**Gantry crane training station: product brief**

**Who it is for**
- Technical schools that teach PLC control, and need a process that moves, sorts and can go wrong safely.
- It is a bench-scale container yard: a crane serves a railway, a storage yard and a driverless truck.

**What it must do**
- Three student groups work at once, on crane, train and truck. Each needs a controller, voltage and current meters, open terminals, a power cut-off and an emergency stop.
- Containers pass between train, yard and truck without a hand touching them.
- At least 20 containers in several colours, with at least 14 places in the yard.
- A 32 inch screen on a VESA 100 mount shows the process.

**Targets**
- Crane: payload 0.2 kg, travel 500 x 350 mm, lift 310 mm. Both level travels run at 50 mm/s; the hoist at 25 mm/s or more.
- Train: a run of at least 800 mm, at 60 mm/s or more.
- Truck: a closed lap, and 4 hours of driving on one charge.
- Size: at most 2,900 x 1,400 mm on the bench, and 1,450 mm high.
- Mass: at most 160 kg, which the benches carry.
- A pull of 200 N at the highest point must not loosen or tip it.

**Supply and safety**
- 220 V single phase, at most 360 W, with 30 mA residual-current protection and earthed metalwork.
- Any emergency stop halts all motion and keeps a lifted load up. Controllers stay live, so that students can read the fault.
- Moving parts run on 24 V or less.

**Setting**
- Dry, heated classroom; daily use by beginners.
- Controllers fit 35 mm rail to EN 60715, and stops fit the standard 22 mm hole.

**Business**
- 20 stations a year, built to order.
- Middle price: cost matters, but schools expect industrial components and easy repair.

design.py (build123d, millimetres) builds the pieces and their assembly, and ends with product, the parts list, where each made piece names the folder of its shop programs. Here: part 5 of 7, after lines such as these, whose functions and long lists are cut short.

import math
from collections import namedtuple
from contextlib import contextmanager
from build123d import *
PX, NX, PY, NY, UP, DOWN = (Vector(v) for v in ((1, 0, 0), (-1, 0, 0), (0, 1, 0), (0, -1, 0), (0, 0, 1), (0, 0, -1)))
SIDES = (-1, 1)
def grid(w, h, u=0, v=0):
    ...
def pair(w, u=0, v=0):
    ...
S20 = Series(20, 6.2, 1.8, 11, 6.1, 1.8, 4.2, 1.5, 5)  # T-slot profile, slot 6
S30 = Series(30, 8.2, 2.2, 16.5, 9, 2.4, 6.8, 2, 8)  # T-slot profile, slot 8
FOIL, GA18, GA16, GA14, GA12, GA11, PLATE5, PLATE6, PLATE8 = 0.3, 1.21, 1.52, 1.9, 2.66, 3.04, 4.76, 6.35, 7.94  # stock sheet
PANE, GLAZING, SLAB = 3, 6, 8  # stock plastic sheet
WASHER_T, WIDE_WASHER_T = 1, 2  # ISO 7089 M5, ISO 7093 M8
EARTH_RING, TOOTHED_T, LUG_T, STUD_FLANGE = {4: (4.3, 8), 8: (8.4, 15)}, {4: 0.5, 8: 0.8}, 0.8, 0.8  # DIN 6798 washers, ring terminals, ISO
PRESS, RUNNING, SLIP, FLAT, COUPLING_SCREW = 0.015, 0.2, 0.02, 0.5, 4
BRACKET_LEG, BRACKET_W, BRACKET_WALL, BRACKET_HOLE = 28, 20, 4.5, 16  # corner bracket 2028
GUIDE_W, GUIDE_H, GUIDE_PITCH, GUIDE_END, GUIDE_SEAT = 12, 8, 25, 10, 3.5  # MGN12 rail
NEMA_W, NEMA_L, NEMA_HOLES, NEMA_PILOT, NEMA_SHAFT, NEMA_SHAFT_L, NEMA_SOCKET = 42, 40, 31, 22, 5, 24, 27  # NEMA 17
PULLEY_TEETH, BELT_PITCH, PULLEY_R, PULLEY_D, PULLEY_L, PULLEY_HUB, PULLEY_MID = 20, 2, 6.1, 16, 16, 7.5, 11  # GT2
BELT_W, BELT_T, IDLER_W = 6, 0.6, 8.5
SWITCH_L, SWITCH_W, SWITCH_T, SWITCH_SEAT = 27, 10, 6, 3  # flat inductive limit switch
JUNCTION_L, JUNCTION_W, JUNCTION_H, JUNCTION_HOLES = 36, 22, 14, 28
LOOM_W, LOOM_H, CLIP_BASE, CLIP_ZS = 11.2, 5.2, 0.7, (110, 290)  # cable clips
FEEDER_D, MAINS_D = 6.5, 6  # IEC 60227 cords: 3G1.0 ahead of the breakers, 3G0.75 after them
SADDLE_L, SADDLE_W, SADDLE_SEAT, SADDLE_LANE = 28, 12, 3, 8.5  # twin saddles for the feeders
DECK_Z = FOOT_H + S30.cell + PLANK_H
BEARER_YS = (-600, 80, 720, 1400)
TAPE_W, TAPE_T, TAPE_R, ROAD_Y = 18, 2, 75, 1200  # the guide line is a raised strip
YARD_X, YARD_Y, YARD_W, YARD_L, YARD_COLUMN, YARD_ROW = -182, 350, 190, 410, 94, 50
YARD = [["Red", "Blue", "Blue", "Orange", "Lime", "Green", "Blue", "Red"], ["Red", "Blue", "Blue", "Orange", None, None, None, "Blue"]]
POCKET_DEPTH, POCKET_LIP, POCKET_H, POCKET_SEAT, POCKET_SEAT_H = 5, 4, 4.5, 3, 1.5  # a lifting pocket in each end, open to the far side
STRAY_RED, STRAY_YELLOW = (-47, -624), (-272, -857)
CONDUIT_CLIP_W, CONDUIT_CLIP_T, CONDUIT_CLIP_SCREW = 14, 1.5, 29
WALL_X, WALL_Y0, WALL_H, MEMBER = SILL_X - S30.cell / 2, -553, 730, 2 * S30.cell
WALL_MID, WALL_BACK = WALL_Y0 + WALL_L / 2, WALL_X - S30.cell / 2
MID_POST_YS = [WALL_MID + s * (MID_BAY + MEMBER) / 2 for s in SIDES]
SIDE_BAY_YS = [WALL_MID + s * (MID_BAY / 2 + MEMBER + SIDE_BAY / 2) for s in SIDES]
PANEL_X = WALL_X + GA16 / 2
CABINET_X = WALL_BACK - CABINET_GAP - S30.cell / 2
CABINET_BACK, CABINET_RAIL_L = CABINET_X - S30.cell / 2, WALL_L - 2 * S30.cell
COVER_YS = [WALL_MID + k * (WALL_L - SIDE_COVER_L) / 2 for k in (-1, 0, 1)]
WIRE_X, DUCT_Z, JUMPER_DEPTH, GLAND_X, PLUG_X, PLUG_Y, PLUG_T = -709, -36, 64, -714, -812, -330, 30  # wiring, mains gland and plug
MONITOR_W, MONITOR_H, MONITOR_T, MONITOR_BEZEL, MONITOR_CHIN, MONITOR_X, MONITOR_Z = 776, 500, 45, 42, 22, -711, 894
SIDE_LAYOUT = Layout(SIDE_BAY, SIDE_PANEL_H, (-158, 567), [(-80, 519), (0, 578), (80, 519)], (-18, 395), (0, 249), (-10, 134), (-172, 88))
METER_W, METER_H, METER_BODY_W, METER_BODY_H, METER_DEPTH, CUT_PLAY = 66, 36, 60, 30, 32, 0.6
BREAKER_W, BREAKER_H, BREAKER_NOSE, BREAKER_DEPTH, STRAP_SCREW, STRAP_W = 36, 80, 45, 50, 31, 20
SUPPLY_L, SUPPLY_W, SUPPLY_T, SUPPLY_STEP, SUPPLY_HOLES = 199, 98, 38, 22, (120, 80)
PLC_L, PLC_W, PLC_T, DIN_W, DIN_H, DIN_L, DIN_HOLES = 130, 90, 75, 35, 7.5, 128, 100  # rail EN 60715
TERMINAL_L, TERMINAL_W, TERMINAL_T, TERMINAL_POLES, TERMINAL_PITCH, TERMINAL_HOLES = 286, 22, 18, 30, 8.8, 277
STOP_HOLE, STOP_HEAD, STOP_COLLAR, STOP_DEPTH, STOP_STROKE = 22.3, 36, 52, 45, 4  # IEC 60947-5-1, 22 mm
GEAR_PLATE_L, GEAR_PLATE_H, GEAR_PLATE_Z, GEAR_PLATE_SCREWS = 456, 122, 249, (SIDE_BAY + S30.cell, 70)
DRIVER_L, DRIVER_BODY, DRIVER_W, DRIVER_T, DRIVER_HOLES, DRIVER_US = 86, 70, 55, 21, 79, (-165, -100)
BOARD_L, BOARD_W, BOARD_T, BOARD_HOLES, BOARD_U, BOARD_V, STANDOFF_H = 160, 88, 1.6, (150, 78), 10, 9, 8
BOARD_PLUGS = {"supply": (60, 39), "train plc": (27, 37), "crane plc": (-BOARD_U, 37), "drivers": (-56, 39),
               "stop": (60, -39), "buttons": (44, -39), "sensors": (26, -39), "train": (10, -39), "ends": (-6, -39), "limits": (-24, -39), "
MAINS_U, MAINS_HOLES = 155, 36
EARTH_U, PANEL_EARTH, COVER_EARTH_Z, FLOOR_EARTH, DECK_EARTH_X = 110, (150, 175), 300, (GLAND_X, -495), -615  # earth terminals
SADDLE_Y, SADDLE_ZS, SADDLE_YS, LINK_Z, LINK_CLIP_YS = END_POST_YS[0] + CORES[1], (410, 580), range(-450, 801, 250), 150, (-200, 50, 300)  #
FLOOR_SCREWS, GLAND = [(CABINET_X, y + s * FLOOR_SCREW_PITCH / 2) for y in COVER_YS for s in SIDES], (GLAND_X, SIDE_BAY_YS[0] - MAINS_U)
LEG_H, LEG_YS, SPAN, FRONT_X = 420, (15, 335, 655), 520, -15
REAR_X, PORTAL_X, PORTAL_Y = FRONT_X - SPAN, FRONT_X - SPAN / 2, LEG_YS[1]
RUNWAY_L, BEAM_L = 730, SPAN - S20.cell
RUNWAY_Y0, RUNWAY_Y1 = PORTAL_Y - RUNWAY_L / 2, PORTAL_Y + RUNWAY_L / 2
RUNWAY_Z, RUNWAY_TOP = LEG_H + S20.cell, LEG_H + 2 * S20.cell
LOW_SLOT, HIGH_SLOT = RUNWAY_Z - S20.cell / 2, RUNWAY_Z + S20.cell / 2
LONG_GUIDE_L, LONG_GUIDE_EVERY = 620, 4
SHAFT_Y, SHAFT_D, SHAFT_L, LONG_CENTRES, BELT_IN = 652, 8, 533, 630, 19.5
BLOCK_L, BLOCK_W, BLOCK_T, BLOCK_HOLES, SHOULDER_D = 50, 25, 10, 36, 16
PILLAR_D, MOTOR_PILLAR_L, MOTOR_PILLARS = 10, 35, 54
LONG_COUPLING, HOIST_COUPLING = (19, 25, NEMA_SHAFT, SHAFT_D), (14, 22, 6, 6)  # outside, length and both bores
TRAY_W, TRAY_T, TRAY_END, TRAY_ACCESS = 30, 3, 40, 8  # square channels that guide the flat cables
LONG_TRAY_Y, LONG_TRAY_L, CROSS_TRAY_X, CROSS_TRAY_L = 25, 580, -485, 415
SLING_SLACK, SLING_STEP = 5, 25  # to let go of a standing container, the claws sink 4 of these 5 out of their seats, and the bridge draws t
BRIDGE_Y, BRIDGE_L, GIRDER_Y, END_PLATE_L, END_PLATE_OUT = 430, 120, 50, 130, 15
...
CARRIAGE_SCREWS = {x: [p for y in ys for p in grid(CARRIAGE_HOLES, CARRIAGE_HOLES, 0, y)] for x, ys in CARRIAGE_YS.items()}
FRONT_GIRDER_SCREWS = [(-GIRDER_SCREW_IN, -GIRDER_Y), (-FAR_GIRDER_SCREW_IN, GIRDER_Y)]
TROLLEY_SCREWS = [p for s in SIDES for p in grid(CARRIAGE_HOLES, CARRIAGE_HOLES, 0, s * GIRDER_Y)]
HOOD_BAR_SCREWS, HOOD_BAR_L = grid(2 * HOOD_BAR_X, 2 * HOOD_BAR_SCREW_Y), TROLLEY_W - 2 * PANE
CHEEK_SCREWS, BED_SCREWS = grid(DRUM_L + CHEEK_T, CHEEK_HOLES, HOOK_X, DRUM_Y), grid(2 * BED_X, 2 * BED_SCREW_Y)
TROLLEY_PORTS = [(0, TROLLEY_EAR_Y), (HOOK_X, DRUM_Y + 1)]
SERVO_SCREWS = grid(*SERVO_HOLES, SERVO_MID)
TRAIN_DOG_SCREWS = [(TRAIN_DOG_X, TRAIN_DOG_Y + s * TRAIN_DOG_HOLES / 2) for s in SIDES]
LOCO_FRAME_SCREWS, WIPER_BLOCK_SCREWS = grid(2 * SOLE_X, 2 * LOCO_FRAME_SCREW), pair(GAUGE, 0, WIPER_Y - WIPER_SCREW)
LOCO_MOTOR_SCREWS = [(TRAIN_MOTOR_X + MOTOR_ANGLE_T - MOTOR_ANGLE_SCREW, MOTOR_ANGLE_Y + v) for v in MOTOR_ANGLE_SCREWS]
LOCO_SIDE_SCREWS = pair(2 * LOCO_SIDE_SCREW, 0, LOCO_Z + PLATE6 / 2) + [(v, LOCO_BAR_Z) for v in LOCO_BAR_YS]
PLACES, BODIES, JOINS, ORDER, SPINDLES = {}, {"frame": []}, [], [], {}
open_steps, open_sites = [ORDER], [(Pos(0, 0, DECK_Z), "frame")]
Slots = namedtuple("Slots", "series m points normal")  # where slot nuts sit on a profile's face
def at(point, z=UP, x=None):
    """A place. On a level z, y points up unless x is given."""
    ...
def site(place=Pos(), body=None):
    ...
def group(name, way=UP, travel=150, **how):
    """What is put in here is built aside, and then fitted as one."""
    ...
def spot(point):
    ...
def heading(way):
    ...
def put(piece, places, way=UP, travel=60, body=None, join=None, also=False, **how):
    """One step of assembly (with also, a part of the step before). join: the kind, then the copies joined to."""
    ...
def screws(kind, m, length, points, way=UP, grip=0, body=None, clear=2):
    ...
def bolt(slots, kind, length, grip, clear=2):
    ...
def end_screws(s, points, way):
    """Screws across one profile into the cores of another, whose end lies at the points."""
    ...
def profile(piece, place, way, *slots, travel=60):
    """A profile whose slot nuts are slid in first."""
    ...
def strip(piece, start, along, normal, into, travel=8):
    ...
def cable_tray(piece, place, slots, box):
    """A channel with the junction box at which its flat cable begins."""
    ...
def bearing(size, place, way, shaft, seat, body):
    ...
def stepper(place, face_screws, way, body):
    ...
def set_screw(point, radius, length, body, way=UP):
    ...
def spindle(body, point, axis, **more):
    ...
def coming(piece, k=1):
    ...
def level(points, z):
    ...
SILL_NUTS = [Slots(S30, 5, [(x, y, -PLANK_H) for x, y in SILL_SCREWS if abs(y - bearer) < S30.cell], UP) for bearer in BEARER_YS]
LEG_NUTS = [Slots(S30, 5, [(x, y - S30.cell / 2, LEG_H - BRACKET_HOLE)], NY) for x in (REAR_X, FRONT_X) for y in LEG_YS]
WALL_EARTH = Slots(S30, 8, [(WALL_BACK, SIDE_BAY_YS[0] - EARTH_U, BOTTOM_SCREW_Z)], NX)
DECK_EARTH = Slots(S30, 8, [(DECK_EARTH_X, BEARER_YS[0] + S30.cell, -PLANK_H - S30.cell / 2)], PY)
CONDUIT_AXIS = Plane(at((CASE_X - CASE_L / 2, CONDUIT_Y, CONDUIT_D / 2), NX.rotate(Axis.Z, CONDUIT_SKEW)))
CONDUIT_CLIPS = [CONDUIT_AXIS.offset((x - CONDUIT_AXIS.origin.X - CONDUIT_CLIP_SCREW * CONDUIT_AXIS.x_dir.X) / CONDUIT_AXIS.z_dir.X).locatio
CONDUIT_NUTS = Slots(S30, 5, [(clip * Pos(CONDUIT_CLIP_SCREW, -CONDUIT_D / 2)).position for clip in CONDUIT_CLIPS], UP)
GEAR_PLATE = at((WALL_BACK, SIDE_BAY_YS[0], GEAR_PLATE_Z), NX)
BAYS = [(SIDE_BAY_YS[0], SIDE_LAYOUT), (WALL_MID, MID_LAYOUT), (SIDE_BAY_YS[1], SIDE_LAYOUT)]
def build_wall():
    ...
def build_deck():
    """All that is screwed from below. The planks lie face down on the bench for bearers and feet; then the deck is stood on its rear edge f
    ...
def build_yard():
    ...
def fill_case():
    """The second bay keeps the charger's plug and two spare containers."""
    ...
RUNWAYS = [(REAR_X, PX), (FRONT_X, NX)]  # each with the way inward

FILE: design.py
def build_portal():
    legs = [f"Leg-{k + 1}" for k in range(len(LEG_NUTS))]
    for k, x in ((0, REAR_X), (3, FRONT_X)):
        strip("Leg strip", (x, LEG_YS[0] - S30.cell / 2, 0), UP, NY, legs[k])
    for k in (0, 1):
        strip("Leg side strip", (REAR_X + S30.cell / 2, LEG_YS[k], 0), UP, PX, legs[k])
    under, guide, stop, blocks, idler = {}, {}, {}, {}, {}
    for x, inward in RUNWAYS:
        face = x + inward.X * S20.cell / 2
        under[x] = Slots(S20, 5, [(x, y - S30.cell / 2 - BRACKET_HOLE, LEG_H) for y in LEG_YS], DOWN)
        guide[x] = Slots(S20, 3, [(x, LONG_GUIDE_YS[x] + v, RUNWAY_TOP) for v in guide_holes(LONG_GUIDE_L)[::LONG_GUIDE_EVERY]], UP)
        stop[x] = Slots(S20, 5, [(x, RUNWAY_Y0 + BRACKET_LEG - BRACKET_HOLE, RUNWAY_TOP)], UP)
        blocks[x] = Slots(S20, 5, [(face, SHAFT_Y + s * BLOCK_HOLES / 2, HIGH_SLOT) for s in SIDES], inward)
        idler[x] = Slots(S20, 5, [(face, SHAFT_Y - LONG_CENTRES, HIGH_SLOT)], inward)
    limits = Slots(S20, 3, [(REAR_X + S20.cell / 2, y, HIGH_SLOT) for y in LONG_SWITCH_YS], PX)
    bumper = Slots(S20, 3, [(REAR_X, PORTAL_Y + (LONG_GUIDE_L + BUMPER_D + 1) / 2, RUNWAY_TOP)], UP)
    outer = REAR_X - S20.cell / 2
    motor_nuts = Slots(S20, 5, [(outer, SHAFT_Y + s * MOTOR_PILLARS / 2, HIGH_SLOT) for s in SIDES], NX)
    tray_nuts = Slots(S20, 3, [(outer, LONG_TRAY_Y + v, LOW_SLOT) for v in tray_screws(LONG_TRAY_L)], NX)
    shaft = spindle("cross shaft", (PORTAL_X, SHAFT_Y, HIGH_SLOT), PX)
    on_shaft = lambda x, inward, d: Vector(x, SHAFT_Y, HIGH_SLOT) + inward * (S20.cell / 2 + d)

    with group("runway frame"):
        runways = [profile("Rear runway", at((REAR_X, RUNWAY_Y0, RUNWAY_Z), PY, UP), UP, under[REAR_X], bumper, guide[REAR_X], stop[REAR_X], blocks[REAR_X], limits, idler[REAR_X], motor_nuts, tray_nuts)]
        beam = put("End beam", at((REAR_X + S20.cell / 2, RUNWAY_Y0 + S20.cell / 2, RUNWAY_Z), PX, UP))
        profile("End beam", at((REAR_X + S20.cell / 2, RUNWAY_Y1 - S20.cell / 2, RUNWAY_Z), PX, UP), UP, LADDER_NUTS)
        with group("cross shaft", PX):
            put("Cross shaft", at(on_shaft(FRONT_X, NX, 2), NX), body=shaft)
            for x, inward in RUNWAYS:
                put("Shaft pulley", at(on_shaft(x, inward, BELT_IN + PULLEY_MID), -inward), -inward, 80, shaft)
                set_screw(on_shaft(x, inward, BELT_IN + PULLEY_MID - PULLEY_HUB / 2), SHAFT_D / 2, 4, shaft)
                put("Shaft collar", at(on_shaft(x, inward, BLOCK_T), inward), -inward, 80, shaft)
                bearing(698, at(on_shaft(x, inward, BLOCK_T), -inward), -inward, "Cross shaft-1", coming("Bearing block"), shaft)
                put("Bearing block", at(on_shaft(x, inward, 0), inward), -inward)
        runways.append(profile("Front runway", at((FRONT_X, RUNWAY_Y0, RUNWAY_Z), PY, DOWN), PX, under[FRONT_X], guide[FRONT_X], stop[FRONT_X], blocks[FRONT_X], idler[FRONT_X]))
        for (x, inward), runway, side in zip(RUNWAYS, runways, ("rear", "front")):
            end_screws(S20, [(x + inward.X * S20.cell / 2, PORTAL_Y + s * (RUNWAY_L - S20.cell) / 2, z) for s in SIDES for z in (LOW_SLOT, HIGH_SLOT)], -inward)
            put("Washer M5", [at(Vector(p) + inward * BLOCK_T, inward) for p in blocks[x].points], inward, 10)
            bolt(blocks[x], "Cap", 16, BLOCK_T + WASHER_T)
            middle = Vector(idler[x].points[0]) + inward * BELT_IN
            put("Long idler pillar", at(idler[x].points[0], inward), inward)
            put("Idler race", at(middle, inward), inward)
            put("Idler wheel", at(middle, inward), body=spindle(f"{side} idler", middle, PX), also=True)
            put("Washer M5", at(middle + inward * (IDLER_W / 2), inward), inward)
            bolt(idler[x], "Cap", 30, BELT_IN + IDLER_W / 2 + WASHER_T)
            for s in SIDES:
                put("End cap 20x40", at((x, PORTAL_Y + s * RUNWAY_L / 2, RUNWAY_Z), PY * s, UP), PY * s, 10, join=("press", runway))
    put("Corner bracket", [at((x, y - S30.cell / 2, LEG_H), DOWN, NY) for x, _ in RUNWAYS for y in LEG_YS], NY, 10)
    for slots in (*under.values(), LEG_NUTS[0]._replace(points=[s.points[0] for s in LEG_NUTS])):
        bolt(slots, "Button", 10, BRACKET_WALL, BRACKET_LEG)

    face = on_shaft(REAR_X, NX, MOTOR_PILLAR_L + PLATE5)
    hub = on_shaft(REAR_X, NX, 2.9 + LONG_COUPLING[1])
    put("Shaft coupling", at(hub, PX), NX, body=shaft)
    put("Motor pillar", [at(p, NX) for p in motor_nuts.points], NX)
    with group("bridge motor", NX):
        put("Motor plate", at(face, PX))
        stepper(at(face, PX), "Cap", PX, shaft)
    bolt(motor_nuts, "Cap", 45, MOTOR_PILLAR_L + PLATE5)
    set_screw(hub + PX * COUPLING_SCREW, NEMA_SHAFT / 2 - FLAT, 6, shaft)
    set_screw(hub + PX * (LONG_COUPLING[1] - COUPLING_SCREW), SHAFT_D / 2, 4, shaft)
    put("Limit switch", [at(p, PX) for p in limits.points], PX)
    bolt(limits, "Button", 8, SWITCH_SEAT, SWITCH_T)
    tray = cable_tray("Long tray", at((outer, LONG_TRAY_Y, LEG_H), PY), tray_nuts, at((REAR_X - EAR_OUT, RISER_YS[0], LEG_H + TRAY_T), DOWN, PY))
    put("Riser bush", at((REAR_X - EAR_OUT, RISER_YS[0], LEG_H), DOWN), DOWN, 10, join=("press", tray))
    put("Bumper", Pos(bumper.points[0]))
    bolt(bumper, "Cap", 8, GUIDE_SEAT)
    for x, _ in RUNWAYS:
        put("Runway guide", at((x, LONG_GUIDE_YS[x], RUNWAY_TOP), UP, PY))
        _, *far = put("Bridge carriage", [at((x, BRIDGE_Y + v, RUNWAY_TOP), UP, PY) for v in CARRIAGE_YS[x]], body="bridge", also=True)
        bolt(guide[x], "Cap", 8, GUIDE_SEAT)
        if far:
            open_steps[-1][-1]["aside"] = {far[0]: [0, 10, 0]}
        corner = Vector(x, RUNWAY_Y0 + BRACKET_LEG, RUNWAY_TOP)
        put("Corner bracket", at(corner, UP, NY))
        bolt(stop[x], "Button", 10, BRACKET_WALL)
        screws("Button", 5, 10, [corner + UP * BRACKET_HOLE], NY, BRACKET_WALL)
        put("Buffer", at(corner + UP * BRACKET_HOLE, PY), PY, 10)
    strip("Beam strip", (REAR_X + S20.cell / 2, LONG_SWITCH_YS[0] + SWITCH_L, LOW_SLOT), PY, PX, runways[0], 30)  # keeps a switch's cable in the slot
    for y, leg in zip(LEG_YS[1:], legs[1:]):
        put("Cable clip", [at((REAR_X, y + S30.cell / 2, z), PY, UP) for z in CLIP_ZS], PY, 10, join=("glue", leg))
    for z in (LOW_SLOT, HIGH_SLOT):
        strip("Beam strip", (REAR_X + S20.cell / 2, RUNWAY_Y0, z), PX, NY, beam)

def build_bridge():
    girder_x = REAR_X + S20.cell / 2
    with group("motor end"):
        put("Motor end plate", Pos(FRONT_X, 0, END_PLATE_Z))
        axis = Vector(FRONT_X - CROSS_MOTOR_IN, CROSS_BELT_Y, 0)
        pulley = spindle("trolley pulley", axis + UP * CROSS_BELT_Z, UP)
        stepper(Pos(axis + UP * END_PLATE_Z), "Countersunk", UP, pulley)
        put("Motor pulley", Pos(axis + UP * CROSS_PULLEY_Z), body=pulley)
        set_screw(axis + UP * (CROSS_PULLEY_Z + PULLEY_HUB / 2), NEMA_SHAFT / 2 - FLAT, 6, pulley, PY)
    with group("idler end"):
        plate = put("Idler end plate", Pos(REAR_X, 0, END_PLATE_Z))
        put("Bridge bush", at((REAR_X - EAR_OUT, 0, END_PLATE_TOP), UP, PY), join=("press", plate))
        axis = Vector(REAR_X + CROSS_IDLER_IN, CROSS_BELT_Y, 0)
        put("Cross idler pillar", Pos(axis + UP * END_PLATE_TOP))
        put("Idler race", Pos(axis + UP * CROSS_BELT_Z))
        put("Idler wheel", Pos(axis + UP * CROSS_BELT_Z), body=spindle("trolley idler", axis + UP * CROSS_BELT_Z, UP), also=True)
        put("Washer M5", Pos(axis + UP * (CROSS_BELT_Z + IDLER_W / 2)))
        screws("Cap", 5, 35, [axis], grip=CROSS_BELT_Z + IDLER_W / 2 + WASHER_T)
        put("Washer M5", at(axis + UP * END_PLATE_Z, DOWN), DOWN)
        put("Lock nut M5", at(axis + UP * (END_PLATE_Z - WASHER_T), DOWN), DOWN)
        put("Junction box", at((REAR_X - EAR_OUT, 0, END_PLATE_Z), UP, PY), DOWN)
        screws("Button", 3, 10, [(REAR_X - EAR_OUT, s * JUNCTION_HOLES / 2) for s in SIDES], grip=END_PLATE_TOP)
    screws("Countersunk", 3, 8, [(x + u, v) for x, _ in RUNWAYS for u, v in CARRIAGE_SCREWS[x]], grip=END_PLATE_TOP)
    feet = [Slots(S20, 5, level([(REAR_X + GIRDER_SCREW_IN, v), (FRONT_X + u, v)], END_PLATE_TOP), DOWN) for u, v in FRONT_GIRDER_SCREWS]
    guides = [Slots(S20, 3, [(CROSS_GUIDE_X + u, s * GIRDER_Y, GIRDER_TOP) for u in guide_holes(CROSS_GUIDE_L)[::CROSS_GUIDE_EVERY]], UP) for s in SIDES]
    bumpers = Slots(S20, 3, level(pair(CROSS_GUIDE_L + BUMPER_D + 1, CROSS_GUIDE_X, GIRDER_Y), GIRDER_TOP), UP)
    limits = Slots(S20, 3, [(x, S20.cell / 2 - GIRDER_Y, GIRDER_Z) for x in CROSS_SWITCH_XS], PY)
    tray = Slots(S20, 3, [(CROSS_TRAY_X + v, BRIDGE_L / 2, GIRDER_Z) for v in tray_screws(CROSS_TRAY_L)], PY)
    with group("bridge frame"):
        girder = profile("Girder", at((girder_x, -GIRDER_Y, GIRDER_Z), PX), UP, feet[0], guides[0], limits)
        put("Limit switch", [at(p, PY) for p in limits.points], PY)
        bolt(limits, "Button", 8, SWITCH_SEAT)
        bars = [put(piece, at((x, -BRIDGE_L / 2, GIRDER_Z), PY, inward)) for piece, (x, inward) in zip(("End carriage", "Front end carriage"), RUNWAYS)]
        far = profile("Far girder", at((girder_x, GIRDER_Y, GIRDER_Z), PX), UP, feet[1], guides[1]._replace(points=guides[1].points + bumpers.points), tray)
        put("End cap 20x20", at((girder_x + FAR_GIRDER_L, GIRDER_Y, GIRDER_Z), PX), PX, 10, join=("press", far))
        for (x, inward), bar, length, sides in zip(RUNWAYS, bars, (BRIDGE_L, FRONT_CARRIAGE_L), (SIDES, [-1])):
            end_screws(S20, [(x + inward.X * S20.cell / 2, s * GIRDER_Y, GIRDER_Z) for s in sides], -inward)
            for v, way in ((0, NY), (length, PY)):
                put("End cap 20x20", at((x, v - BRIDGE_L / 2, GIRDER_Z), way), way, 10, join=("press", bar))
        cable_tray("Cross tray", at((CROSS_TRAY_X, BRIDGE_L / 2, CROSS_TRAY_Z), PX), tray, at((CROSS_GUIDE_X, TROLLEY_EAR_Y, CROSS_TRAY_Z + TRAY_T), DOWN))
        strip("Beam strip", (girder_x, -BRIDGE_L / 2, GIRDER_Z), PX, NY, girder)
        put("Cable clip", [at(p, DOWN) for p in level(pair(200, CROSS_GUIDE_X, -GIRDER_Y), END_PLATE_TOP)], DOWN, 10, join=("glue", girder))
    for slots in feet:
        bolt(slots, "Button", 10, PLATE5, 60)
    for s, slots in zip(SIDES, guides):
        put("Girder guide", Pos(CROSS_GUIDE_X, s * GIRDER_Y, GIRDER_TOP))
        put("Trolley carriage", Pos(TROLLEY_X, s * GIRDER_Y, GIRDER_TOP), body="trolley", also=True)
        bolt(slots, "Cap", 8, GUIDE_SEAT)
    put("Bumper", [Pos(p) for p in bumpers.points])
    bolt(bumpers, "Cap", 8, GUIDE_SEAT)
    for x, inward in RUNWAYS:
        belt_x, aslant = x + inward.X * CLAMP_IN, [[0, -25, 0], [inward.X * 20, 0, 0], [0, 0, -70]]
        put("Bridge belt", at((belt_x, SHAFT_Y - LONG_CENTRES - BRIDGE_Y, HIGH_SLOT), PX), body="frame", in_place="threaded")
        put("Belt block", Pos(belt_x, 0, END_PLATE_Z - BELT_BLOCK_H), path=aslant)
        put("Bridge belt clamp", at((belt_x, 0, HIGH_SLOT + PULLEY_R - PLATE8), UP, -inward), path=aslant)
        screws("Cap", 3, 25, pair(CLAMP_HOLES, belt_x), grip=END_PLATE_TOP)


def build_trolley():
    with group("trolley plate"):
        plate = put("Trolley plate", Pos(0, 0, TROLLEY_Z))
        put("Trolley bush", [Pos(p) for p in level(TROLLEY_PORTS, TROLLEY_TOP)], join=("press", plate))
        put("Switch dog", [at((x - DOG_L / 2, y, TROLLEY_Z), PX, DOWN) for x, y in DOGS], DOWN)
        screws("Button", 3, 6, [p for x, y in DOGS for p in pair(DOG_HOLES, x, y + DOG_SCREW)], grip=TROLLEY_TOP)
        put("Junction box", Pos(0, TROLLEY_EAR_Y, TROLLEY_Z), DOWN)
        screws("Button", 3, 8, pair(JUNCTION_HOLES, 0, TROLLEY_EAR_Y), grip=TROLLEY_TOP)
    screws("Countersunk", 3, 6, TROLLEY_SCREWS, grip=TROLLEY_TOP)

    # The belt is clamped to the hanger on the bench. The hanger goes up between the girders and is screwed from above, which is also the way for a new belt;
    # then the slack belt is laid over pulley and idler, and tensioned in the idler's slot.
    with group("belt hanger", DOWN, 100):
        hanger = put("Belt hanger", at((HOOK_X - CLAMP_W / 2, 0, TROLLEY_Z), PX))
        put("Feed bush", at((HOOK_X + HANGER_WIRE[0], HANGER_Y - GA11, HANGER_WIRE[1]), NY), NY, 10, join=("press", hanger))
        with group("trip plate", PY, 40):
            hinge = (HOOK_X, TRIP_Y, TRIP_PIN_Z)
            lug = put("Trip lug", at((HOOK_X - PLATE8 / 2, 0, 0), PX))
            put("Top switch", at((HOOK_X, TOP_SWITCH_Y, TOP_SWITCH_Z), DOWN), DOWN)
            screws("Button", 3, 8, [(HOOK_X, TOP_SWITCH_Y, TOP_SWITCH_Z)], DOWN, SWITCH_SEAT)
            put("Trip plate", Pos(HOOK_X, 0, TRIP_Z), DOWN, 20, spindle("trip plate", hinge, NX, range=[0, TRIP_SWING]))
            put("Trip pin", at(hinge, PX), PX, TRIP_W, join=("press", lug))
        screws("Button", 3, 10, [(HOOK_X, HANGER_Y, z) for z in TRIP_LUG_SCREWS], NY, GA11)
        put("Trolley belt", Pos(REAR_X + CROSS_IDLER_IN - TROLLEY_X, CROSS_BELT_Y, CROSS_BELT_Z), body="bridge", in_place="threaded")
        put("Trolley belt clamp", at((HOOK_X, HANGER_Y + BELT_T + GA11, CROSS_BELT_Z), NY, UP), path=[[0, 2, 0], [40, 0, 0], [0, 0, -30]])
        screws("Button", 3, 8, [(HOOK_X, HANGER_Y, CROSS_BELT_Z + s * CLAMP_HOLES / 2) for s in SIDES], NY, GA11)
    screws("Button", 3, 6, pair(HANGER_HOLES, HOOK_X, HANGER_SCREW_Y), grip=TROLLEY_TOP)

    drum = spindle("drum", (HOOK_X, DRUM_Y, DRUM_Z), PX)
    on_axis = lambda x: Vector(x, DRUM_Y, DRUM_Z)
    hub_x = HOIST_MOTOR_X + GA11 + 0.5
    motor_nuts = Slots(S20, 5, [(HOIST_MOTOR_X + GA11, DRUM_Y - u, BED_Z) for u in HOIST_PLATE_SCREWS], NX)
    bed_nuts = [Slots(S20, 5, [(u, v, TROLLEY_TOP) for u, v in BED_SCREWS if u * s > 0], DOWN) for s in SIDES]
    with group("hoist bed"):
        bars = [profile("Bed side bar", at((-BED_X, -BED_L / 2, BED_Z), PY, PX), UP, bed_nuts[0], motor_nuts)]
        crosses = put("Bed cross bar", [at((-BED_CROSS_L / 2, s * (BED_L - S20.cell) / 2, BED_Z), PX) for s in SIDES])
        bars.append(profile("Bed side bar", at((BED_X, -BED_L / 2, BED_Z), PY, NX), PX, bed_nuts[1]))
        for k, bar in zip(SIDES, bars):
            end_screws(S20, [(k * BED_CROSS_L / 2, s * (BED_L - S20.cell) / 2, BED_Z) for s in SIDES], PX * k)
            for s in SIDES:
                put("End cap 20x20", at((k * BED_X, s * BED_L / 2, BED_Z), PY * s), PY * s, 10, join=("press", bar))
        strip("Bed strip", (-BED_CROSS_L / 2, -BED_L / 2, BED_Z), PX, NY, crosses[0])
    for slots in bed_nuts:
        bolt(slots, "Button", 8, GA11)
    with group("drum"):
        shaft = put("Drum shaft", at(on_axis(hub_x + HOIST_COUPLING[1] / 2 + 0.5), PX), body=drum)
        put("Drum", at(on_axis(HOOK_X), PX), PX, body=drum)
        set_screw(on_axis(HOOK_X), DRUM_SHAFT_D / 2, 10, drum)
        for s in SIDES:
            bearing(626, at(on_axis(HOOK_X + s * DRUM_L / 2), PX * s), PX * s, shaft, coming("Drum cheek"), drum)
            put("Drum cheek", at((HOOK_X + s * (DRUM_L / 2 + CHEEK_T), DRUM_Y, TROLLEY_TOP), NX * s), PX * s)
        put("Drum coupling", at(on_axis(hub_x), PX), NX, body=drum)
        set_screw(on_axis(hub_x + HOIST_COUPLING[1] - COUPLING_SCREW), DRUM_SHAFT_D / 2, 4, drum)
    screws("Cap", 4, 10, level(CHEEK_SCREWS, TROLLEY_Z), DOWN, clear=100)
    with group("hoist motor", NX):
        place = at(on_axis(HOIST_MOTOR_X), PX, NY)
        put("Hoist motor", place)
        put("Hoist motor shaft", at(on_axis(HOIST_MOTOR_X), PX), body=drum, also=True)
        put("Hoist motor plate", at(on_axis(HOIST_MOTOR_X + GA11), NX), PX)
        screws("Button", 3, 8, [(place * Pos(p)).position for p in WORM_HOLES], PX, GA11)
    bolt(motor_nuts, "Button", 8, GA11)
    set_screw(on_axis(hub_x + COUPLING_SCREW), DRUM_SHAFT_D / 2 - FLAT, 4, drum)
    put("Cord winding", [at(on_axis(HOOK_X + s * (CORD_X - CORD_D / 2)), PX * s) for s in SIDES], body=drum, join=("linked", "Drum-1"), in_place="wound")

    for s, way in zip(SIDES, (NX, UP)):  # the rear one slides in under the hoist's motor
        put("Hood bar", at((s * HOOD_BAR_X, -HOOD_BAR_L / 2, TROLLEY_TOP + HOOD_BAR / 2), PY), way)
    screws("Button", 3, 12, level(HOOD_BAR_SCREWS, TROLLEY_Z), DOWN, clear=100)
    with group("hood"):
        end = put("Hood end", at((TROLLEY_L / 2, 0, TROLLEY_TOP), NX))
        sides = put("Hood side", [at((0, (s * (TROLLEY_W - PANE) + PANE) / 2, TROLLEY_TOP), NY) for s in SIDES], join=("glue", end))
        rear = put("Hood end", at((-TROLLEY_L / 2, 0, TROLLEY_TOP), PX), NX, join=("glue", *sides))
        put("Hood top", Pos(0, 0, TROLLEY_TOP + HOOD_H), join=("glue", end, rear, *sides))
    for s in SIDES:
        screws("Button", 3, 8, [(u, s * TROLLEY_W / 2, TROLLEY_TOP + HOOD_BAR / 2) for u in (-HOOD_BAR_X, HOOD_BAR_X)], PY * s)

    with site(Pos(HOOK_X, 0, 0), "hook"), group("hook block", DOWN, 40):
        put("Hook", at((0, 0, HOOK_BLOCK_Z + HOOK_IN), UP, PY))
        put("Nut M3", at((0, 0, HOOK_BLOCK_Z - FOIL), DOWN))
        put("Hook latch", at((LATCH_W / 2, 0, HOOK_BLOCK_Z), NX))
        put("Crosshead", Pos(0, 0, HOOK_BLOCK_Z))
        face, axle = HOOK_BLOCK_GAP / 2, HOOK_BLOCK_Z + SHEAVE_Z
        put("Hook cheek", at((0, face, HOOK_BLOCK_Z), PY), PY)
        put("Hook spacer", [at((0, face, HOOK_BLOCK_Z + z), NY) for z in (SHEAVE_Z, HOOK_TIE_Z)], NY)
        put("Sheave", at((0, SHEAVE_W / 2, axle), NY), NY, body=spindle("sheave", (0, 0, axle), PY))
        put("Hook cheek", at((0, -face, HOOK_BLOCK_Z), NY), NY)
        screws("Button", 3, 16, [(u, -face, HOOK_BLOCK_Z + z) for u, z in HOOK_BOLTS], NY, GA11)
        put("Nut M3", [at((u, face + GA11, HOOK_BLOCK_Z + z), PY) for u, z in HOOK_BOLTS], PY, 10)
        sling = put("Sling", Pos(0, 0, SLING_Z), join=("rests", "Hook-1"), path=[[0, 0, 7.5], [0, -30, 0]])
        put("Red container", Pos(0, 0, LOAD_Z), join=("rests", sling), path=[[0, 0, POCKET_H - 1], [0, -SLING_STEP, 0]])


def build_ladder():
    put("Ladder brace", at((0, RUNWAY_Y1 + GA14, 0), NY), PY)
    screws("Button", 3, 6, LADDER_NUTS.points[1:], PY, GA14)
    foot = Vector(FOOT_FIXING[0], LADDER_Y + STILE_T / 2, FOOT_FIXING[1])
    with group("ladder", PY):
        with site(at((LADDER_X, LADDER_Y, 0), Vector(-LEAN_SIN, 0, LEAN_COS), Vector(LEAN_COS, 0, LEAN_SIN))):  # rungs and balusters are set in retaining compound
            near = put("Stile", Pos())
            put("Rung", [at((0, -STILE_T / 2, v), PY) for v in RUNGS], PY, 10, join=("glue", near, coming("Stile")))
            far = put("Stile", Pos(0, LADDER_W, 0), PY, 10)
            for y, stile in ((0, near), (LADDER_W, far)):
                put("Baluster", [at((HANDRAIL_OUT + HANDRAIL_D / 2, y, v), NX) for v in BALUSTERS], PX, 15, join=("glue", stile, coming("Handrail")))
                put("Handrail", Pos(HANDRAIL_OUT, y, HANDRAIL_FROM), PX, 10)
        put("Ladder foot", at(foot, PY), DOWN, 20)
        for end, way in ((foot, NY), (foot + PY * LADDER_FOOT_L, PY)):
            screws("Button", 3, 10, [end], way, STILE_T)
    for length, (x, z) in zip((8, 10), STILE_FIXINGS):
        screws("Button", 3, length, [(x, RUNWAY_Y1, z)], PY, GA14 + STILE_T)
    put("Nut M3", at((STILE_FIXINGS[0][0], RUNWAY_Y1, BRACE_Z), NY), NY, 10)
    screws("Button", 3, 12, [foot + PY * v for v in LADDER_FOOT_SCREWS], grip=LADDER_FOOT / 2)


def build_open_body(deck):
    sides = put("Side board", [at((-(WAGON_W + SIDING_T) / 2, SIDING_L / 2, SIDING_Z), NY)], NX, join=("glue", deck))
    across = put("End board", [at((-WAGON_W / 2, s * (WAGON_L + SIDING_T) / 2, SIDING_Z), PX) for s in SIDES], join=("glue", *sides))
    across += put("Body tie", [at((-WAGON_W / 2, v, TIE_Z), PX) for v in TIE_YS], join=("glue", *sides))
    put("Side board", at(((WAGON_W + SIDING_T) / 2, SIDING_L / 2, SIDING_Z), NY), PX, join=("glue", deck, *across))


WHEELSETS, ROAD_WHEELS = {}, {}  # each with one of its wheels; each with the plank that it stands on


def press_wheels(piece, y, axle, body):
    for s in SIDES:
        place = at((s * (AXLE_L / 2 - WHEEL_L), y, AXLE_Z), PX * s, NY * s)
        WHEELSETS[body] = put(piece, place, PX * s, 15, body, ("press", axle))
        if piece == "Driving wheel":
            set_screw((place * Pos(0, 0, TYRE_AT + TYRE_W / 2)).position, AXLE_D / 2, 6, body, DOWN)
            WHEELSETS[body] = put("Tyre", place * Pos(0, 0, TYRE_AT), PX * s, 15, body)


def drawbar(y, way, *pins):
    """It lies loose on the heads of its two pins, so that each vehicle stands on its own wheels."""
    put("Drawbar", at((0, y, LOCO_Z - DRAW_PIN_L), UP, PY), way, join=("rests", *pins))


def build_train():
    for k, (y, loads) in enumerate(zip(WAGON_YS, WAGON_LOADS)):
        with site(Pos(0, y, 0)), group(f"wagon {k + 1}"):
            deck = put("Wagon deck", at((0, WAGON_L / 2, WAGON_Z), NY))
            put("Sole bar", [at((s * SOLE_X - SLAB / 2, 0, 0), PX) for s in SIDES], DOWN)
            screws("Button", 3, 10, grid(2 * SOLE_X, 2 * SOLE_SCREW_Y), grip=WAGON_Z + GA16)
            for n, v in enumerate(WAGON_AXLES):
                body = spindle(f"wagon {k + 1} axle {n + 1}", (0, v, AXLE_Z), PX)
                press_wheels("Wheel", v, put("Axle", at((-AXLE_L / 2, v, AXLE_Z), PX), PX, AXLE_L, body), body)
            if not loads:
                build_open_body(deck)
    with site(Pos(0, LOCO_Y, 0)), group("locomotive", PY):
        floor = put("Loco floor", Pos(0, 0, LOCO_Z))
        put("Loco bush", [Pos(p) for p in level(pair(GAUGE), LOCO_FLOOR_TOP)], join=("press", floor))
        idle, driven = (spindle(name, (0, s * LOCO_AXLE, AXLE_Z), PX) for s, name in zip(SIDES, ("trailing axle", "driving axle")))
        frames = [put("Loco frame", at((s * (SOLE_X - SLAB / 2), 0, LOCO_Z), PX * s), DOWN) for s in SIDES]
        screws("Button", 3, 12, LOCO_FRAME_SCREWS, grip=LOCO_FLOOR_TOP)
        for k, wheel, body in zip(SIDES, ("Wheel", "Driving wheel"), (idle, driven)):
            seats = [at((s * (SOLE_X + SLAB / 2), k * LOCO_AXLE, AXLE_Z), NX * s) for s in SIDES]
            if body == driven:
                put("Spur gear", at((GEAR_X, LOCO_AXLE, AXLE_Z), PX, NY), DOWN, body=driven)
            # Each bearing is pressed by a sleeve that bears on both rings: the first onto the bare axle and with it into its frame,
            # the second onto the axle and into its frame at once, while the axle's other end and the first bearing stand on the anvil.
            with group(f"{body} with bearing", NX, AXLE_L):
                axle = put("Axle", at((-AXLE_L / 2, k * LOCO_AXLE, AXLE_Z), PX), body=body)
                bearing(624, seats[0], NX, axle, frames[0], body)
            bearing(624, seats[1], PX, axle, frames[1], body)
            press_wheels(wheel, k * LOCO_AXLE, axle, body)
        set_screw((GEAR_X + GEAR_HUB / 2, LOCO_AXLE, AXLE_Z), AXLE_D / 2, 4, driven, DOWN)
        put("Train dog", Pos(TRAIN_DOG_X, TRAIN_DOG_Y, LOCO_Z - TRAIN_DOG_H), DOWN)
        screws("Button", 3, 12, TRAIN_DOG_SCREWS, grip=LOCO_FLOOR_TOP)
        rotor = spindle("train pinion", (GEAR_X, LOCO_AXLE, TRAIN_MOTOR_Z), PX)
        with group("train motor"):
            place = at((TRAIN_MOTOR_X, LOCO_AXLE, TRAIN_MOTOR_Z), PX)
            meshed = place * Rot(0, 0, 180 / TEETH)
            put("Train motor", place)
            put("Train motor shaft", meshed, body=rotor, also=True)
            put("Motor angle", at((TRAIN_MOTOR_X + MOTOR_ANGLE_T, MOTOR_ANGLE_Y, LOCO_FLOOR_TOP), PY), PX)
            screws("Button", 3, 6, [(place * Pos(p)).position for p in pair(TRAIN_MOTOR_HOLES)], PX, MOTOR_ANGLE_T)
            put("Spur gear", meshed * Pos(0, 0, GEAR_X - TRAIN_MOTOR_X), PX, body=rotor)
            set_screw((GEAR_X + GEAR_HUB / 2, LOCO_AXLE, TRAIN_MOTOR_Z), AXLE_D / 2 - FLAT, 4, rotor, Plane(meshed).y_dir)
        screws("Button", 3, 8, LOCO_MOTOR_SCREWS, grip=LOCO_FLOOR_TOP + MOTOR_ANGLE_T)
        put("Wiper block", [at((s * GAUGE / 2, WIPER_Y + WIPER_BLOCK_L / 2, LOCO_Z - WIPER_BLOCK_H / 2), NY) for s in SIDES], DOWN)
        screws("Button", 3, 16, WIPER_BLOCK_SCREWS, grip=LOCO_FLOOR_TOP)
        put("Wiper", [at(((s * GAUGE - WIPER_W) / 2, WIPER_Y + WIPER_SCREW, LOCO_Z - WIPER_BLOCK_H), PX) for s in SIDES], DOWN)
        screws("Button", 3, 8, level(pair(GAUGE, 0, WIPER_Y + WIPER_SCREW), LOCO_Z - WIPER_BLOCK_H), DOWN, FOIL)
        drawbar(LOCO_DRAW_Y - DRAWBAR_HOLES / 2, NY, coming("Draw pin"), coming("Draw pin", 2 * len(WAGON_YS)))
        put("Draw pin", Pos(0, LOCO_DRAW_Y, LOCO_Z - DRAW_PIN_L), DOWN, 10)
        screws("Button", 3, 12, [(0, LOCO_DRAW_Y)], grip=LOCO_FLOOR_TOP)
        with group("cab"):
            put("Loco roof", at((-WAGON_W / 2, 0, 0), PX))
            put("Roof bar", [at((-WAGON_W / 2, v, LOCO_BAR_Z), PX) for v in LOCO_BAR_YS], DOWN)
            screws("Button", 3, 8, [(0, v) for v in LOCO_BAR_YS], grip=LOCO_H)
            for s in SIDES:
                side = put("Loco side", at((s * (WAGON_W + GA11) / 2 - GA11 / 2, 0, 0), PX), PX * s)
                screws("Button", 3, 8, [(s * WAGON_W / 2, v, z) for v, z in LOCO_SIDE_SCREWS[2:]], PX * s, GA11)
                put("Loco side window", at((s * (WAGON_W - PANE) / 2 - PANE / 2, 0, 0), PX), DOWN, 90, join=("glue", side))
                put("Loco window frame", at((s * (WAGON_W / 2 + GA11 + GA16 / 2) - GA16 / 2, 0, 0), PX), PX * s, 10, join=("glue", side))
            put("Loco rear window", at((0, -LOCO_FLOOR_L / 2, LOCO_FLOOR_TOP), PY), NY, join=("glue", "Loco side-1", "Loco side-2"))
        for s in SIDES:
            screws("Button", 3, 8, [(s * WAGON_W / 2, v, z) for v, z in LOCO_SIDE_SCREWS[:2]], PX * s, GA11)
    pins = [(0, y + DRAW_Y + k * DRAWBAR_HOLES) for y in WAGON_YS for k in (0, 1)][:-1]
    put("Draw pillar", [Pos(p) for p in level(pins, LOCO_Z)], path=[[15, 0, 0], [0, 0, -50]])
    for k, y in enumerate(WAGON_YS[:-1]):
        drawbar(y + DRAW_Y + DRAWBAR_HOLES / 2, DOWN, coming("Draw pin", 2 * k + 1), coming("Draw pin", 2 * k + 2))
    put("Draw pin", [Pos(p) for p in level(pins, LOCO_Z - DRAW_PIN_L)], DOWN, 40)
    screws("Button", 3, 16, pins, grip=WAGON_Z + GA16)


BOGIES = {"front": Pos(-TRUCK_PIVOT, 0, 0) * Rot(0, 0, 180), "rear": Pos(TRUCK_PIVOT, 0, 0)}  # each with its sensor outward


def build_bogie(end, axle, plank):
    # A bogie always points along the strip: it is the body that stands at an angle to it, while the other bogie is round a bend
    body = spindle(f"{end} bogie", (0, 0, CHASSIS_TOP - SERVO_HEAD), UP, range=[-STEER, STEER])
    put("Steering servo", Pos(0, 0, CHASSIS_TOP))
    screws("Button", 3, 6, SERVO_SCREWS, grip=CHASSIS_TOP + SERVO_EAR_T, clear=SERVO_H)
    with site(body=body):
        put("Servo horn", Pos(0, 0, CHASSIS_TOP), DOWN, 20)
        put("Truck bogie", Pos(), DOWN, 20)
        screws("Button", 3, 8, level(pair(HORN_HOLES), BOGIE_TOP), DOWN, BOGIE_ROOF)
        put("Line sensor", Pos(EYE_X, 0, BOGIE_Z), DOWN, 20)
        screws("Button", 3, 8, [(EYE_X, s * EYE_HOLES / 2) for s in SIDES], grip=BOGIE_Z + EYE_H + NOSE_T)
        for s, side in zip(SIDES, ("right", "left")):
            place = at((0, s * (BOGIE_W / 2 - BOGIE_WALL), TRUCK_AXLE_Z), PY * s, UP)
            wheel = spindle(f"{end} {side} truck wheel", place.position, axle)
            put("Truck motor", place, NX, BOGIE_L)
            shaft = put("Truck motor shaft", place, body=wheel, also=True)
            screws("Cap", 1.6, 4, [(place * Pos(p)).position for p in pair(N20_HOLES)], PY * s, BOGIE_WALL)
            hub = place * Pos(0, 0, BOGIE_WALL + TRUCK_HUB_GAP)
            put("Truck wheel", hub, PY * s, 15, wheel, ("press", shaft))
            ROAD_WHEELS[wheel] = [put("Truck tyre", hub, body=wheel, also=True), plank]

def build_truck():
    """Both bogies are driven and steered, so that each keeps to the guide line in its bends, either way round.
    The body swings over the kerbs, and over the track's near end once the train has drawn forward to load."""
    chassis = put("Truck chassis", Pos(0, 0, CHASSIS_Z))
    put("Feed bush", Pos(*BATTERY_PORT, CHASSIS_TOP), join=("press", chassis))
    battery_nuts, deck_nuts = [], []
    for s in SIDES:
        row = lambda points, z: [(u, v, z) for u, v in points if v * s > 0]
        sill_nuts, beam_nuts = Slots(S30, 5, row(TRUCK_SILL_SCREWS, CHASSIS_Z), UP), Slots(S20, 5, row(TRUCK_BEAM_SCREWS, CHASSIS_TOP), DOWN)
        beacon_nut = Slots(S20, 5, [(BEACON_U, s * TRUCK_W / 2, LOAD_DECK_Z - S20.cell / 2)], PY * s)
        battery_nuts.append(Slots(S30, 5, row(BATTERY_SCREWS, BATTERY_Z), DOWN))
        deck_nuts.append(Slots(S20, 5, row(TRUCK_BEAM_SCREWS, LOAD_DECK_Z), UP))
        place = at((TRUCK_BEAM_U, s * TRUCK_BEAM_Y, CHASSIS_TOP + S20.cell), PX, UP)
        beam = profile("Truck beam", place, UP, beam_nuts, deck_nuts[-1], beacon_nut)
        put("End cap 20x40", place * Pos(0, 0, TRUCK_TAIL - TRUCK_BEAM_U), PX, 10, join=("press", beam))
        bolt(beam_nuts, "Button", 8, GA11)
        profile("Truck sill", at((-TRUCK_SILL_L / 2, s * TRUCK_SILL_Y, CHASSIS_Z - S30.cell / 2), PX), DOWN, sill_nuts, battery_nuts[-1])
        bolt(sill_nuts, "Button", 10, GA11)
        with group(f"beacon {len(deck_nuts)}", PY * s, 30):
            put("Beacon bracket", at((BEACON_U - s * BEACON_D / 2, 0, 0), PX * s))
            put("Beacon", Pos(BEACON_U, s * BEACON_Y, BEACON_Z))
            screws("Button", 3, 6, [(BEACON_U, s * BEACON_Y, BEACON_Z)], DOWN, GA16)
        bolt(beacon_nut, "Button", 6, GA16)
    for (end, place), axle, plank in zip(BOGIES.items(), (PY, NY), ("Yard plank-1", "Front leg plank-1")):
        with site(place):
            build_bogie(end, axle, plank)
    put("Battery", Pos(0, 0, BATTERY_Z), DOWN)
    put("Charge socket", Pos(BATTERY_U + (BATTERY_L + SOCKET_L) / 2, (SOCKET_W - BATTERY_W) / 2, BATTERY_Z - SOCKET_DROP - SOCKET_H), also=True)
    with group("load deck"):
        deck = put("Load deck", Pos(0, 0, LOAD_DECK_Z))
        put("Load sensor", at((BEACON_U, 0, LOAD_DECK_TOP), UP, NX))
        screws("Button", 3, 20, [(BEACON_U, 5)], grip=LOAD_DECK_TOP + SENSOR_H)
    for under, over in zip(battery_nuts, deck_nuts):
        bolt(under, "Button", 10, BATTERY_SEAT, BATTERY_H)
        bolt(over, "Button", 8, GA11)
    put("Guard rail", [Pos(GUARD_U - GUARD_L / 2, s * GUARD_Y, LOAD_DECK_Z) for s in SIDES], join=("glue", deck))  # set in retaining compound
    put("Standoff", [Pos(p) for p in level(CONTROLLER_SCREWS, CHASSIS_TOP)])
    put("Hood standoff", [Pos(p) for p in level(pair(CAB_POSTS, CAB_U), CHASSIS_TOP)])
    put("Truck controller", Pos(CAB_U, 0, CHASSIS_TOP + STANDOFF_H))
    screws("Button", 3, 6, CONTROLLER_SCREWS, grip=CHASSIS_TOP + STANDOFF_H + BOARD_T)
    with site(Pos(CAB_U, 0, CHASSIS_TOP)), group("truck hood", UP, 80):
        put("Truck hood", Pos())
        put("Main switch", at((MAIN_SWITCH[0], -TRUCK_W / 2, MAIN_SWITCH[1]), NY), NY, 20)
        put("Main switch nut", at((MAIN_SWITCH[0], CAB_WALL - TRUCK_W / 2, MAIN_SWITCH[1]), PY), PY, 20)
    screws("Button", 3, 6, pair(CAB_POSTS, CAB_U), grip=CAB_TOP)


LADDER_NUTS = Slots(S20, 3, [(x, RUNWAY_Y1, LOW_SLOT) for x in (STILE_FIXINGS[1][0], BRACE_X)], PY)


def build_station():
    with group("deck"):  # once it stands on its feet, every screw is driven from above or from the side
        build_deck()
    build_yard()
    build_portal()
    with site(Pos(TRACK_X, 0, 0), "train"):
        with group("train", path=[[0, 0, 30], [0, 880, 0]]):
            build_train()
        for k, (y, loads) in enumerate(zip(WAGON_YS, WAGON_LOADS)):
            for n, colour in enumerate(loads or []):
                put(f"{colour} container", Pos(0, y + (n - 1.5) * LOAD_PITCH, WAGON_Z + GA16), join=("rests", f"Wagon deck-{k + 1}"))
    with site(Pos(0, BRIDGE_Y, 0), "bridge"):
        build_bridge()
        with site(Pos(TROLLEY_X, 0, 0), "trolley"):
            build_trolley()
    with group("wall", NX, 200):
        build_wall()
    for slots in SILL_NUTS:
        bolt(slots, "Cap", 30, S30.cell - S30.depth)
    put("Mains plug", at((PLUG_X, PLUG_Y, PLUG_T / 2 - DECK_Z), PY), NX)
    build_ladder()
    conduit = put("Conduit", CONDUIT_AXIS.location, NX)
    put("Conduit clip", CONDUIT_CLIPS, join=("clamp", conduit))
    bolt(CONDUIT_NUTS, "Button", 8, CONDUIT_CLIP_T)
    fill_case()
    put("Yellow container", Pos(*STRAY_YELLOW, 2 * S20.cell + PANE), join=("rests", "Case lid-1", "Case pane-1"))
    with site(Pos(TRUCK_X, ROAD_Y, 0), "truck"), group("truck"):
        build_truck()
    for s, column in zip(SIDES, YARD):
        for n, colour in enumerate(column):
            if colour:
                put(f"{colour} container", Pos(*yard_slot(s, n), PANE), join=("rests", "Yard plate-1"))
    put("Red container", Pos(*STRAY_RED, 0), join=("rests", "Deck plank-1", "Front leg plank-1"))


def yard_slot(side, row):
    return YARD_X + side * YARD_COLUMN / 2, YARD_Y + (row - (len(YARD[0]) - 1) / 2) * YARD_ROW


def copies(piece, shape):
    return [place * shape for place in PLACES[piece]]


# ================================================================ cables
CABLES = []


def lead(d, colour, *corners, radius=None):
    """A cable through its corners, each bent to three diameters unless a radius is given. A body's name among them carries the corners after it."""
    body, points, through = open_sites[-1][1], [], []
    for corner in corners:
        if isinstance(corner, str):
            body = corner
        else:
            points.append((body, Vector(corner)))
    ways = [(b - a).normalized() for (_, a), (_, b) in zip(points, points[1:])]
    for (body, p), before, after in zip(points, [ways[0], *ways], [*ways, ways[-1]]):
        back = (radius or 3.05 * d) * (after - before).length / (after + before).length
        through += [[body, spot(p - before * back), heading(before)], [body, spot(p + after * back), heading(after)]][:2 if back > 0.1 else 1]
    CABLES.append({"d": d, "finish": f"{colour} plastic", "through": through})


def jumper(d, colour, first, second, depth=JUMPER_DEPTH):
    """A loop behind a panel, from the back of one fitting to the back of the next."""
    lead(d, colour, first, (*first[:2], -depth), (*second[:2], -depth), second)


def meter_post(at_panel, side, dv=0):
    return at_panel[0] + 15 * side, at_panel[1] + dv, -METER_DEPTH


def wire_panel(layout):
    """Mains goes from the breaker to the upper meter and the supply; 24 V past the voltmeter and through the ammeter to the PLC."""
    (bu, bv), (su, sv) = layout.breaker, layout.supply
    (pu, over), (_, under), (_, low), *beside = panel_ports(layout)
    volts, mains, amps, *spare = layout.meters
    foot, inlet = (bu + BREAKER_W / 4, bv - BREAKER_H / 2, -22), su - SUPPLY_L / 2
    end, monitor = layout.plc[0] + PLC_L / 2, MONITOR_Z - MONITOR_H / 2
    if beside:
        u, v = beside[0]
        lead(MAINS_D, "grey", foot, (foot[0], v + 80, -22), (u, v + 50, -22), (u, v, -22), (u, v, 17), (inlet, v, 17))
        outputs = [(volts, *beside[1], 17)]
    else:
        lead(MAINS_D, "black", (*foot[:2], -18), (foot[0], sv + 30, -18), (inlet, sv + 30, -18))
        outputs = [(volts, inlet - 20, sv - 10, -18), (spare[0], inlet - 20, sv + 10, -18)]
        u, v = bu - BREAKER_W / 4, foot[1]
        lead(MAINS_D, "black", (u, v, -25), (u, v - 25, -25), (u - 40, v - 25, -25), (u - 40, monitor, -25))
        lead(3, "grey", (end, over - 2, 15), (pu, over - 2, 15), (pu, over - 2, -25), (0, over - 2, -25), (0, monitor, -25))
    jumper(MAINS_D, "black", (bu, bv - 30, -GA16 - BREAKER_DEPTH), meter_post(mains, 0), JUMPER_DEPTH + MAINS_D)
    for meter, u, v, w in outputs:
        post = meter_post(meter, -1)
        lead(4, "grey", (inlet, v, w), (u, v, w), (u, v, -JUMPER_DEPTH), (*post[:2], -JUMPER_DEPTH), post)
    jumper(4, "grey", meter_post(volts, 1), meter_post(amps, -1))
    post = meter_post(amps, 1, -5)
    lead(4, "grey", post, (*post[:2], -JUMPER_DEPTH), (pu, over + 70, -JUMPER_DEPTH), (pu, over + 35, -13), (pu, over + 2.3, -13), (pu, over + 2.3, 26), (end, over + 2.3, 26))
    lead(3, "grey", (end, under - 2, 12), (pu, under - 2, 12), (pu, under - 2, -11), (pu, low + 2.2, -11), (pu, low + 2.2, 10), (pu, layout.terminals[1] - TERMINAL_W / 2, 10))


def wire_earth(mains):
    """From the mains block to the gear plate and the wall's frame; from there to deck, cabinet floor, each panel, and with slack to each cover."""
    ring = lambda point, normal, way, m=4: Vector(point) + normal * 1.5 + way * (EARTH_RING[m][1] / 2 - 0.2)
    wall = lambda way: ring(WALL_EARTH.points[0], NX, way, 8)
    plate, (x, y, z), (u, v) = (GEAR_PLATE * Pos(EARTH_U, 0, GA11)).position, wall(Vector()), PANEL_EARTH
    lead(2.5, "green", mains + Vector(0, 14, 9), mains + Vector(0, 26, 9), ring(plate, NX, NY))
    start, deck, floor = ring(plate, NX, DOWN), ring(DECK_EARTH.points[0], PY, NX, 8), ring(FLOOR_EARTH, UP, PX)
    lead(2.5, "green", start, start + DOWN * 60, wall(UP) + UP * 100, wall(UP))
    lead(2.5, "green", wall(DOWN), (x, y, 30), (WIRE_X, y, 12), (WIRE_X, y, deck.Z), (WIRE_X, deck.Y, deck.Z), deck)
    lead(2.5, "green", wall(NY), (x, floor.Y, z), (x, floor.Y, floor.Z), floor)
    studs = [(PANEL_X - GA16, bay + u, v) for bay, _ in BAYS]
    behind = ring(studs[0], NX, NY).X
    lead(2.5, "green", wall(PY), (x, y + 28, z), (x, y + 28, v), (behind, y + 68, v), ring(studs[0], NX, NY))
    for first, second, post in zip(studs, studs[1:], MID_POST_YS):
        lead(2.5, "green", ring(first, NX, PY), (behind, post - 59, v), (x - 4, post - 39, v), (x - 4, post + 39, v), (behind, post + 59, v), ring(second, NX, NY))
    for stud, y in zip(studs, COVER_YS):
        cover = ring((CABINET_BACK, y + u, COVER_EARTH_Z), PX, DOWN)
        lead(2.5, "green", ring(stud, NX, DOWN), (behind, stud[1], v - 60), (cover.X, cover.Y, v - 60), cover)


def board_plug(name, aside=0):
    u, v = BOARD_PLUGS[name]
    return Vector(WIRE_X, SIDE_BAY_YS[0] - BOARD_U - u + aside, GEAR_PLATE_Z + BOARD_V + v)


def onto_terminals(bay, x):
    """From behind a panel through its lowest port to the terminal strip."""
    (u, v), z = panel_ports(SIDE_LAYOUT)[2], SIDE_LAYOUT.terminals[1] - TERMINAL_W / 2
    return [(x, bay + u, v - 1.8), (PANEL_X + 12, bay + u, v - 1.8), (PANEL_X + 10, bay + u + TERMINAL_PITCH, z)]


def under_deck(start, x, y, lane, layer=0):
    """Down through the cabinet's floor, across under the planks, and along a plank's channel to a hole at x, y."""
    z = DUCT_Z - 5 * layer
    corners = [start, (start.X, start.Y, z), (x, start.Y, z)]
    return corners + ([(x, BEARER_YS[1] - 130, z), (x, BEARER_YS[1] - 40, lane), (x, y, lane)] if y > BEARER_YS[1] else [(x, y, z)])


def wire_feeders(mains):
    """From the fused mains block to each breaker; the two long ones are saddled up the end post and along the upper cabinet rail."""
    near, *far = [Vector(PANEL_X - GA16 - BREAKER_DEPTH, y + layout.breaker[0], layout.breaker[1] + 30) for y, layout in BAYS]
    back, post, under = CABINET_X - SADDLE_LANE, WALL_BACK - FEEDER_D / 2, WALL_H - S30.cell - FEEDER_D / 2
    start = mains + Vector(0, 8, 15)
    lead(FEEDER_D, "black", start, start + UP * 30, (back, start.Y, start.Z + 80), (back, start.Y, near.Z), (near.X, start.Y, near.Z))
    for s, aside, end in zip((1, -1), (0, -8), far):
        start, x, y = mains + Vector(0, aside, 15), CABINET_X + s * SADDLE_LANE, SADDLE_Y + s * SADDLE_LANE
        lead(FEEDER_D, "black", start, start + UP * 40, (post, y, SADDLE_ZS[0] - 30), (post, y, SADDLE_ZS[1] + 30), (x, y, under - 35), (x, y, under),
             (x, end.Y, under), *[(x, end.Y, under - 60), (back, end.Y, end.Z + 60)] * (s > 0), (back, end.Y, end.Z), end)


def wire_links():
    """RS-485 from PLC to PLC, and the train's inputs and outputs from the relay board to the middle bay."""
    u, v = panel_ports(SIDE_LAYOUT)[1]
    with site(at((PANEL_X, 0, 0), PX)):
        for (first, _), (second, _) in zip(BAYS, BAYS[1:]):
            port = lambda y, s, w: [(y + PLC_L / 2, v + 1.2, w), (y + u + 1.8 * s, v + 1.2, w), (y + u + 1.8 * s, v + 1.2, -12), (y + u + 30 * s, LINK_Z + 35, -12), (y + u + 55 * s, LINK_Z, -24)]
            lead(3, "grey", *port(first, 1, 20), *reversed(port(second, -1, 16)))
    plug, z = board_plug("train plc"), S30.cell + CLIP_BASE + LOOM_H / 2
    lead(4, "grey", plug, (CABINET_X, plug.Y, plug.Z), (CABINET_X, plug.Y, z), (CABINET_X, WALL_MID + u, z), *onto_terminals(WALL_MID, CABINET_X))


def wire_wall():
    for y, layout in BAYS:
        with site(at((PANEL_X, y, 0), PX)):
            wire_panel(layout)
    bay, back = SIDE_BAY_YS[0], CABINET_X - 2
    mains, z = Vector(WIRE_X, bay - MAINS_U, GEAR_PLATE_Z), PLUG_T / 2 - DECK_Z
    lead(FEEDER_D, "black", (PLUG_X, PLUG_Y, z), (PLUG_X, mains.Y, z), (*GLAND, z), (*GLAND, mains.Z - 15))
    wire_earth(mains)
    wire_feeders(mains)
    wire_links()
    stops = [(y + layout.stop[0], layout.stop[1]) for y, layout in BAYS]
    with site(at((PANEL_X, 0, 0), PX)):
        for (y, z), (next_y, _) in zip(stops, stops[1:]):
            jumper(2.5, "red", (y + 4, z - 5, -STOP_DEPTH), (next_y - 4, z - 5, -STOP_DEPTH))
    for s, (y, z) in zip(SIDES, (stops[0], stops[-1])):
        plug = board_plug("stop", 1.75 * s)
        lead(2.5, "red", plug, plug + DOWN * 40, (PANEL_X - JUMPER_DEPTH, plug.Y, z + 5), (PANEL_X - JUMPER_DEPTH, y, z + 5), (PANEL_X - STOP_DEPTH, y, z + 5))
    (pu, over), (u, v, w), plug, x = panel_ports(SIDE_LAYOUT)[0], meter_post(SIDE_LAYOUT.meters[2], 1, 5), board_plug("supply"), PANEL_X - JUMPER_DEPTH - 5
    lead(4, "grey", (PANEL_X + w, bay + u, v), (x, bay + u, v), (x, plug.Y, plug.Z + 80), plug + UP * 40, plug)
    plug, x, z = board_plug("crane plc"), WALL_BACK + 2.2, over - 2
    lead(4, "grey", (PANEL_X + 15, bay + PLC_L / 2, z), (PANEL_X + 15, bay + pu, z), (x, bay + pu, z), (x, bay + pu - 30, z), (x, plug.Y, z + 40), (back, plug.Y, z + 40), (back, plug.Y, plug.Z), plug)
    for u, aside, rise in zip(DRIVER_US, (-5, 5), (28, 20)):
        plug = board_plug("drivers", aside)
        lead(4, "grey", plug, plug + UP * rise, (WIRE_X, bay - u, plug.Z + rise), (WIRE_X, bay - u, GEAR_PLATE_Z + DRIVER_BODY / 2))
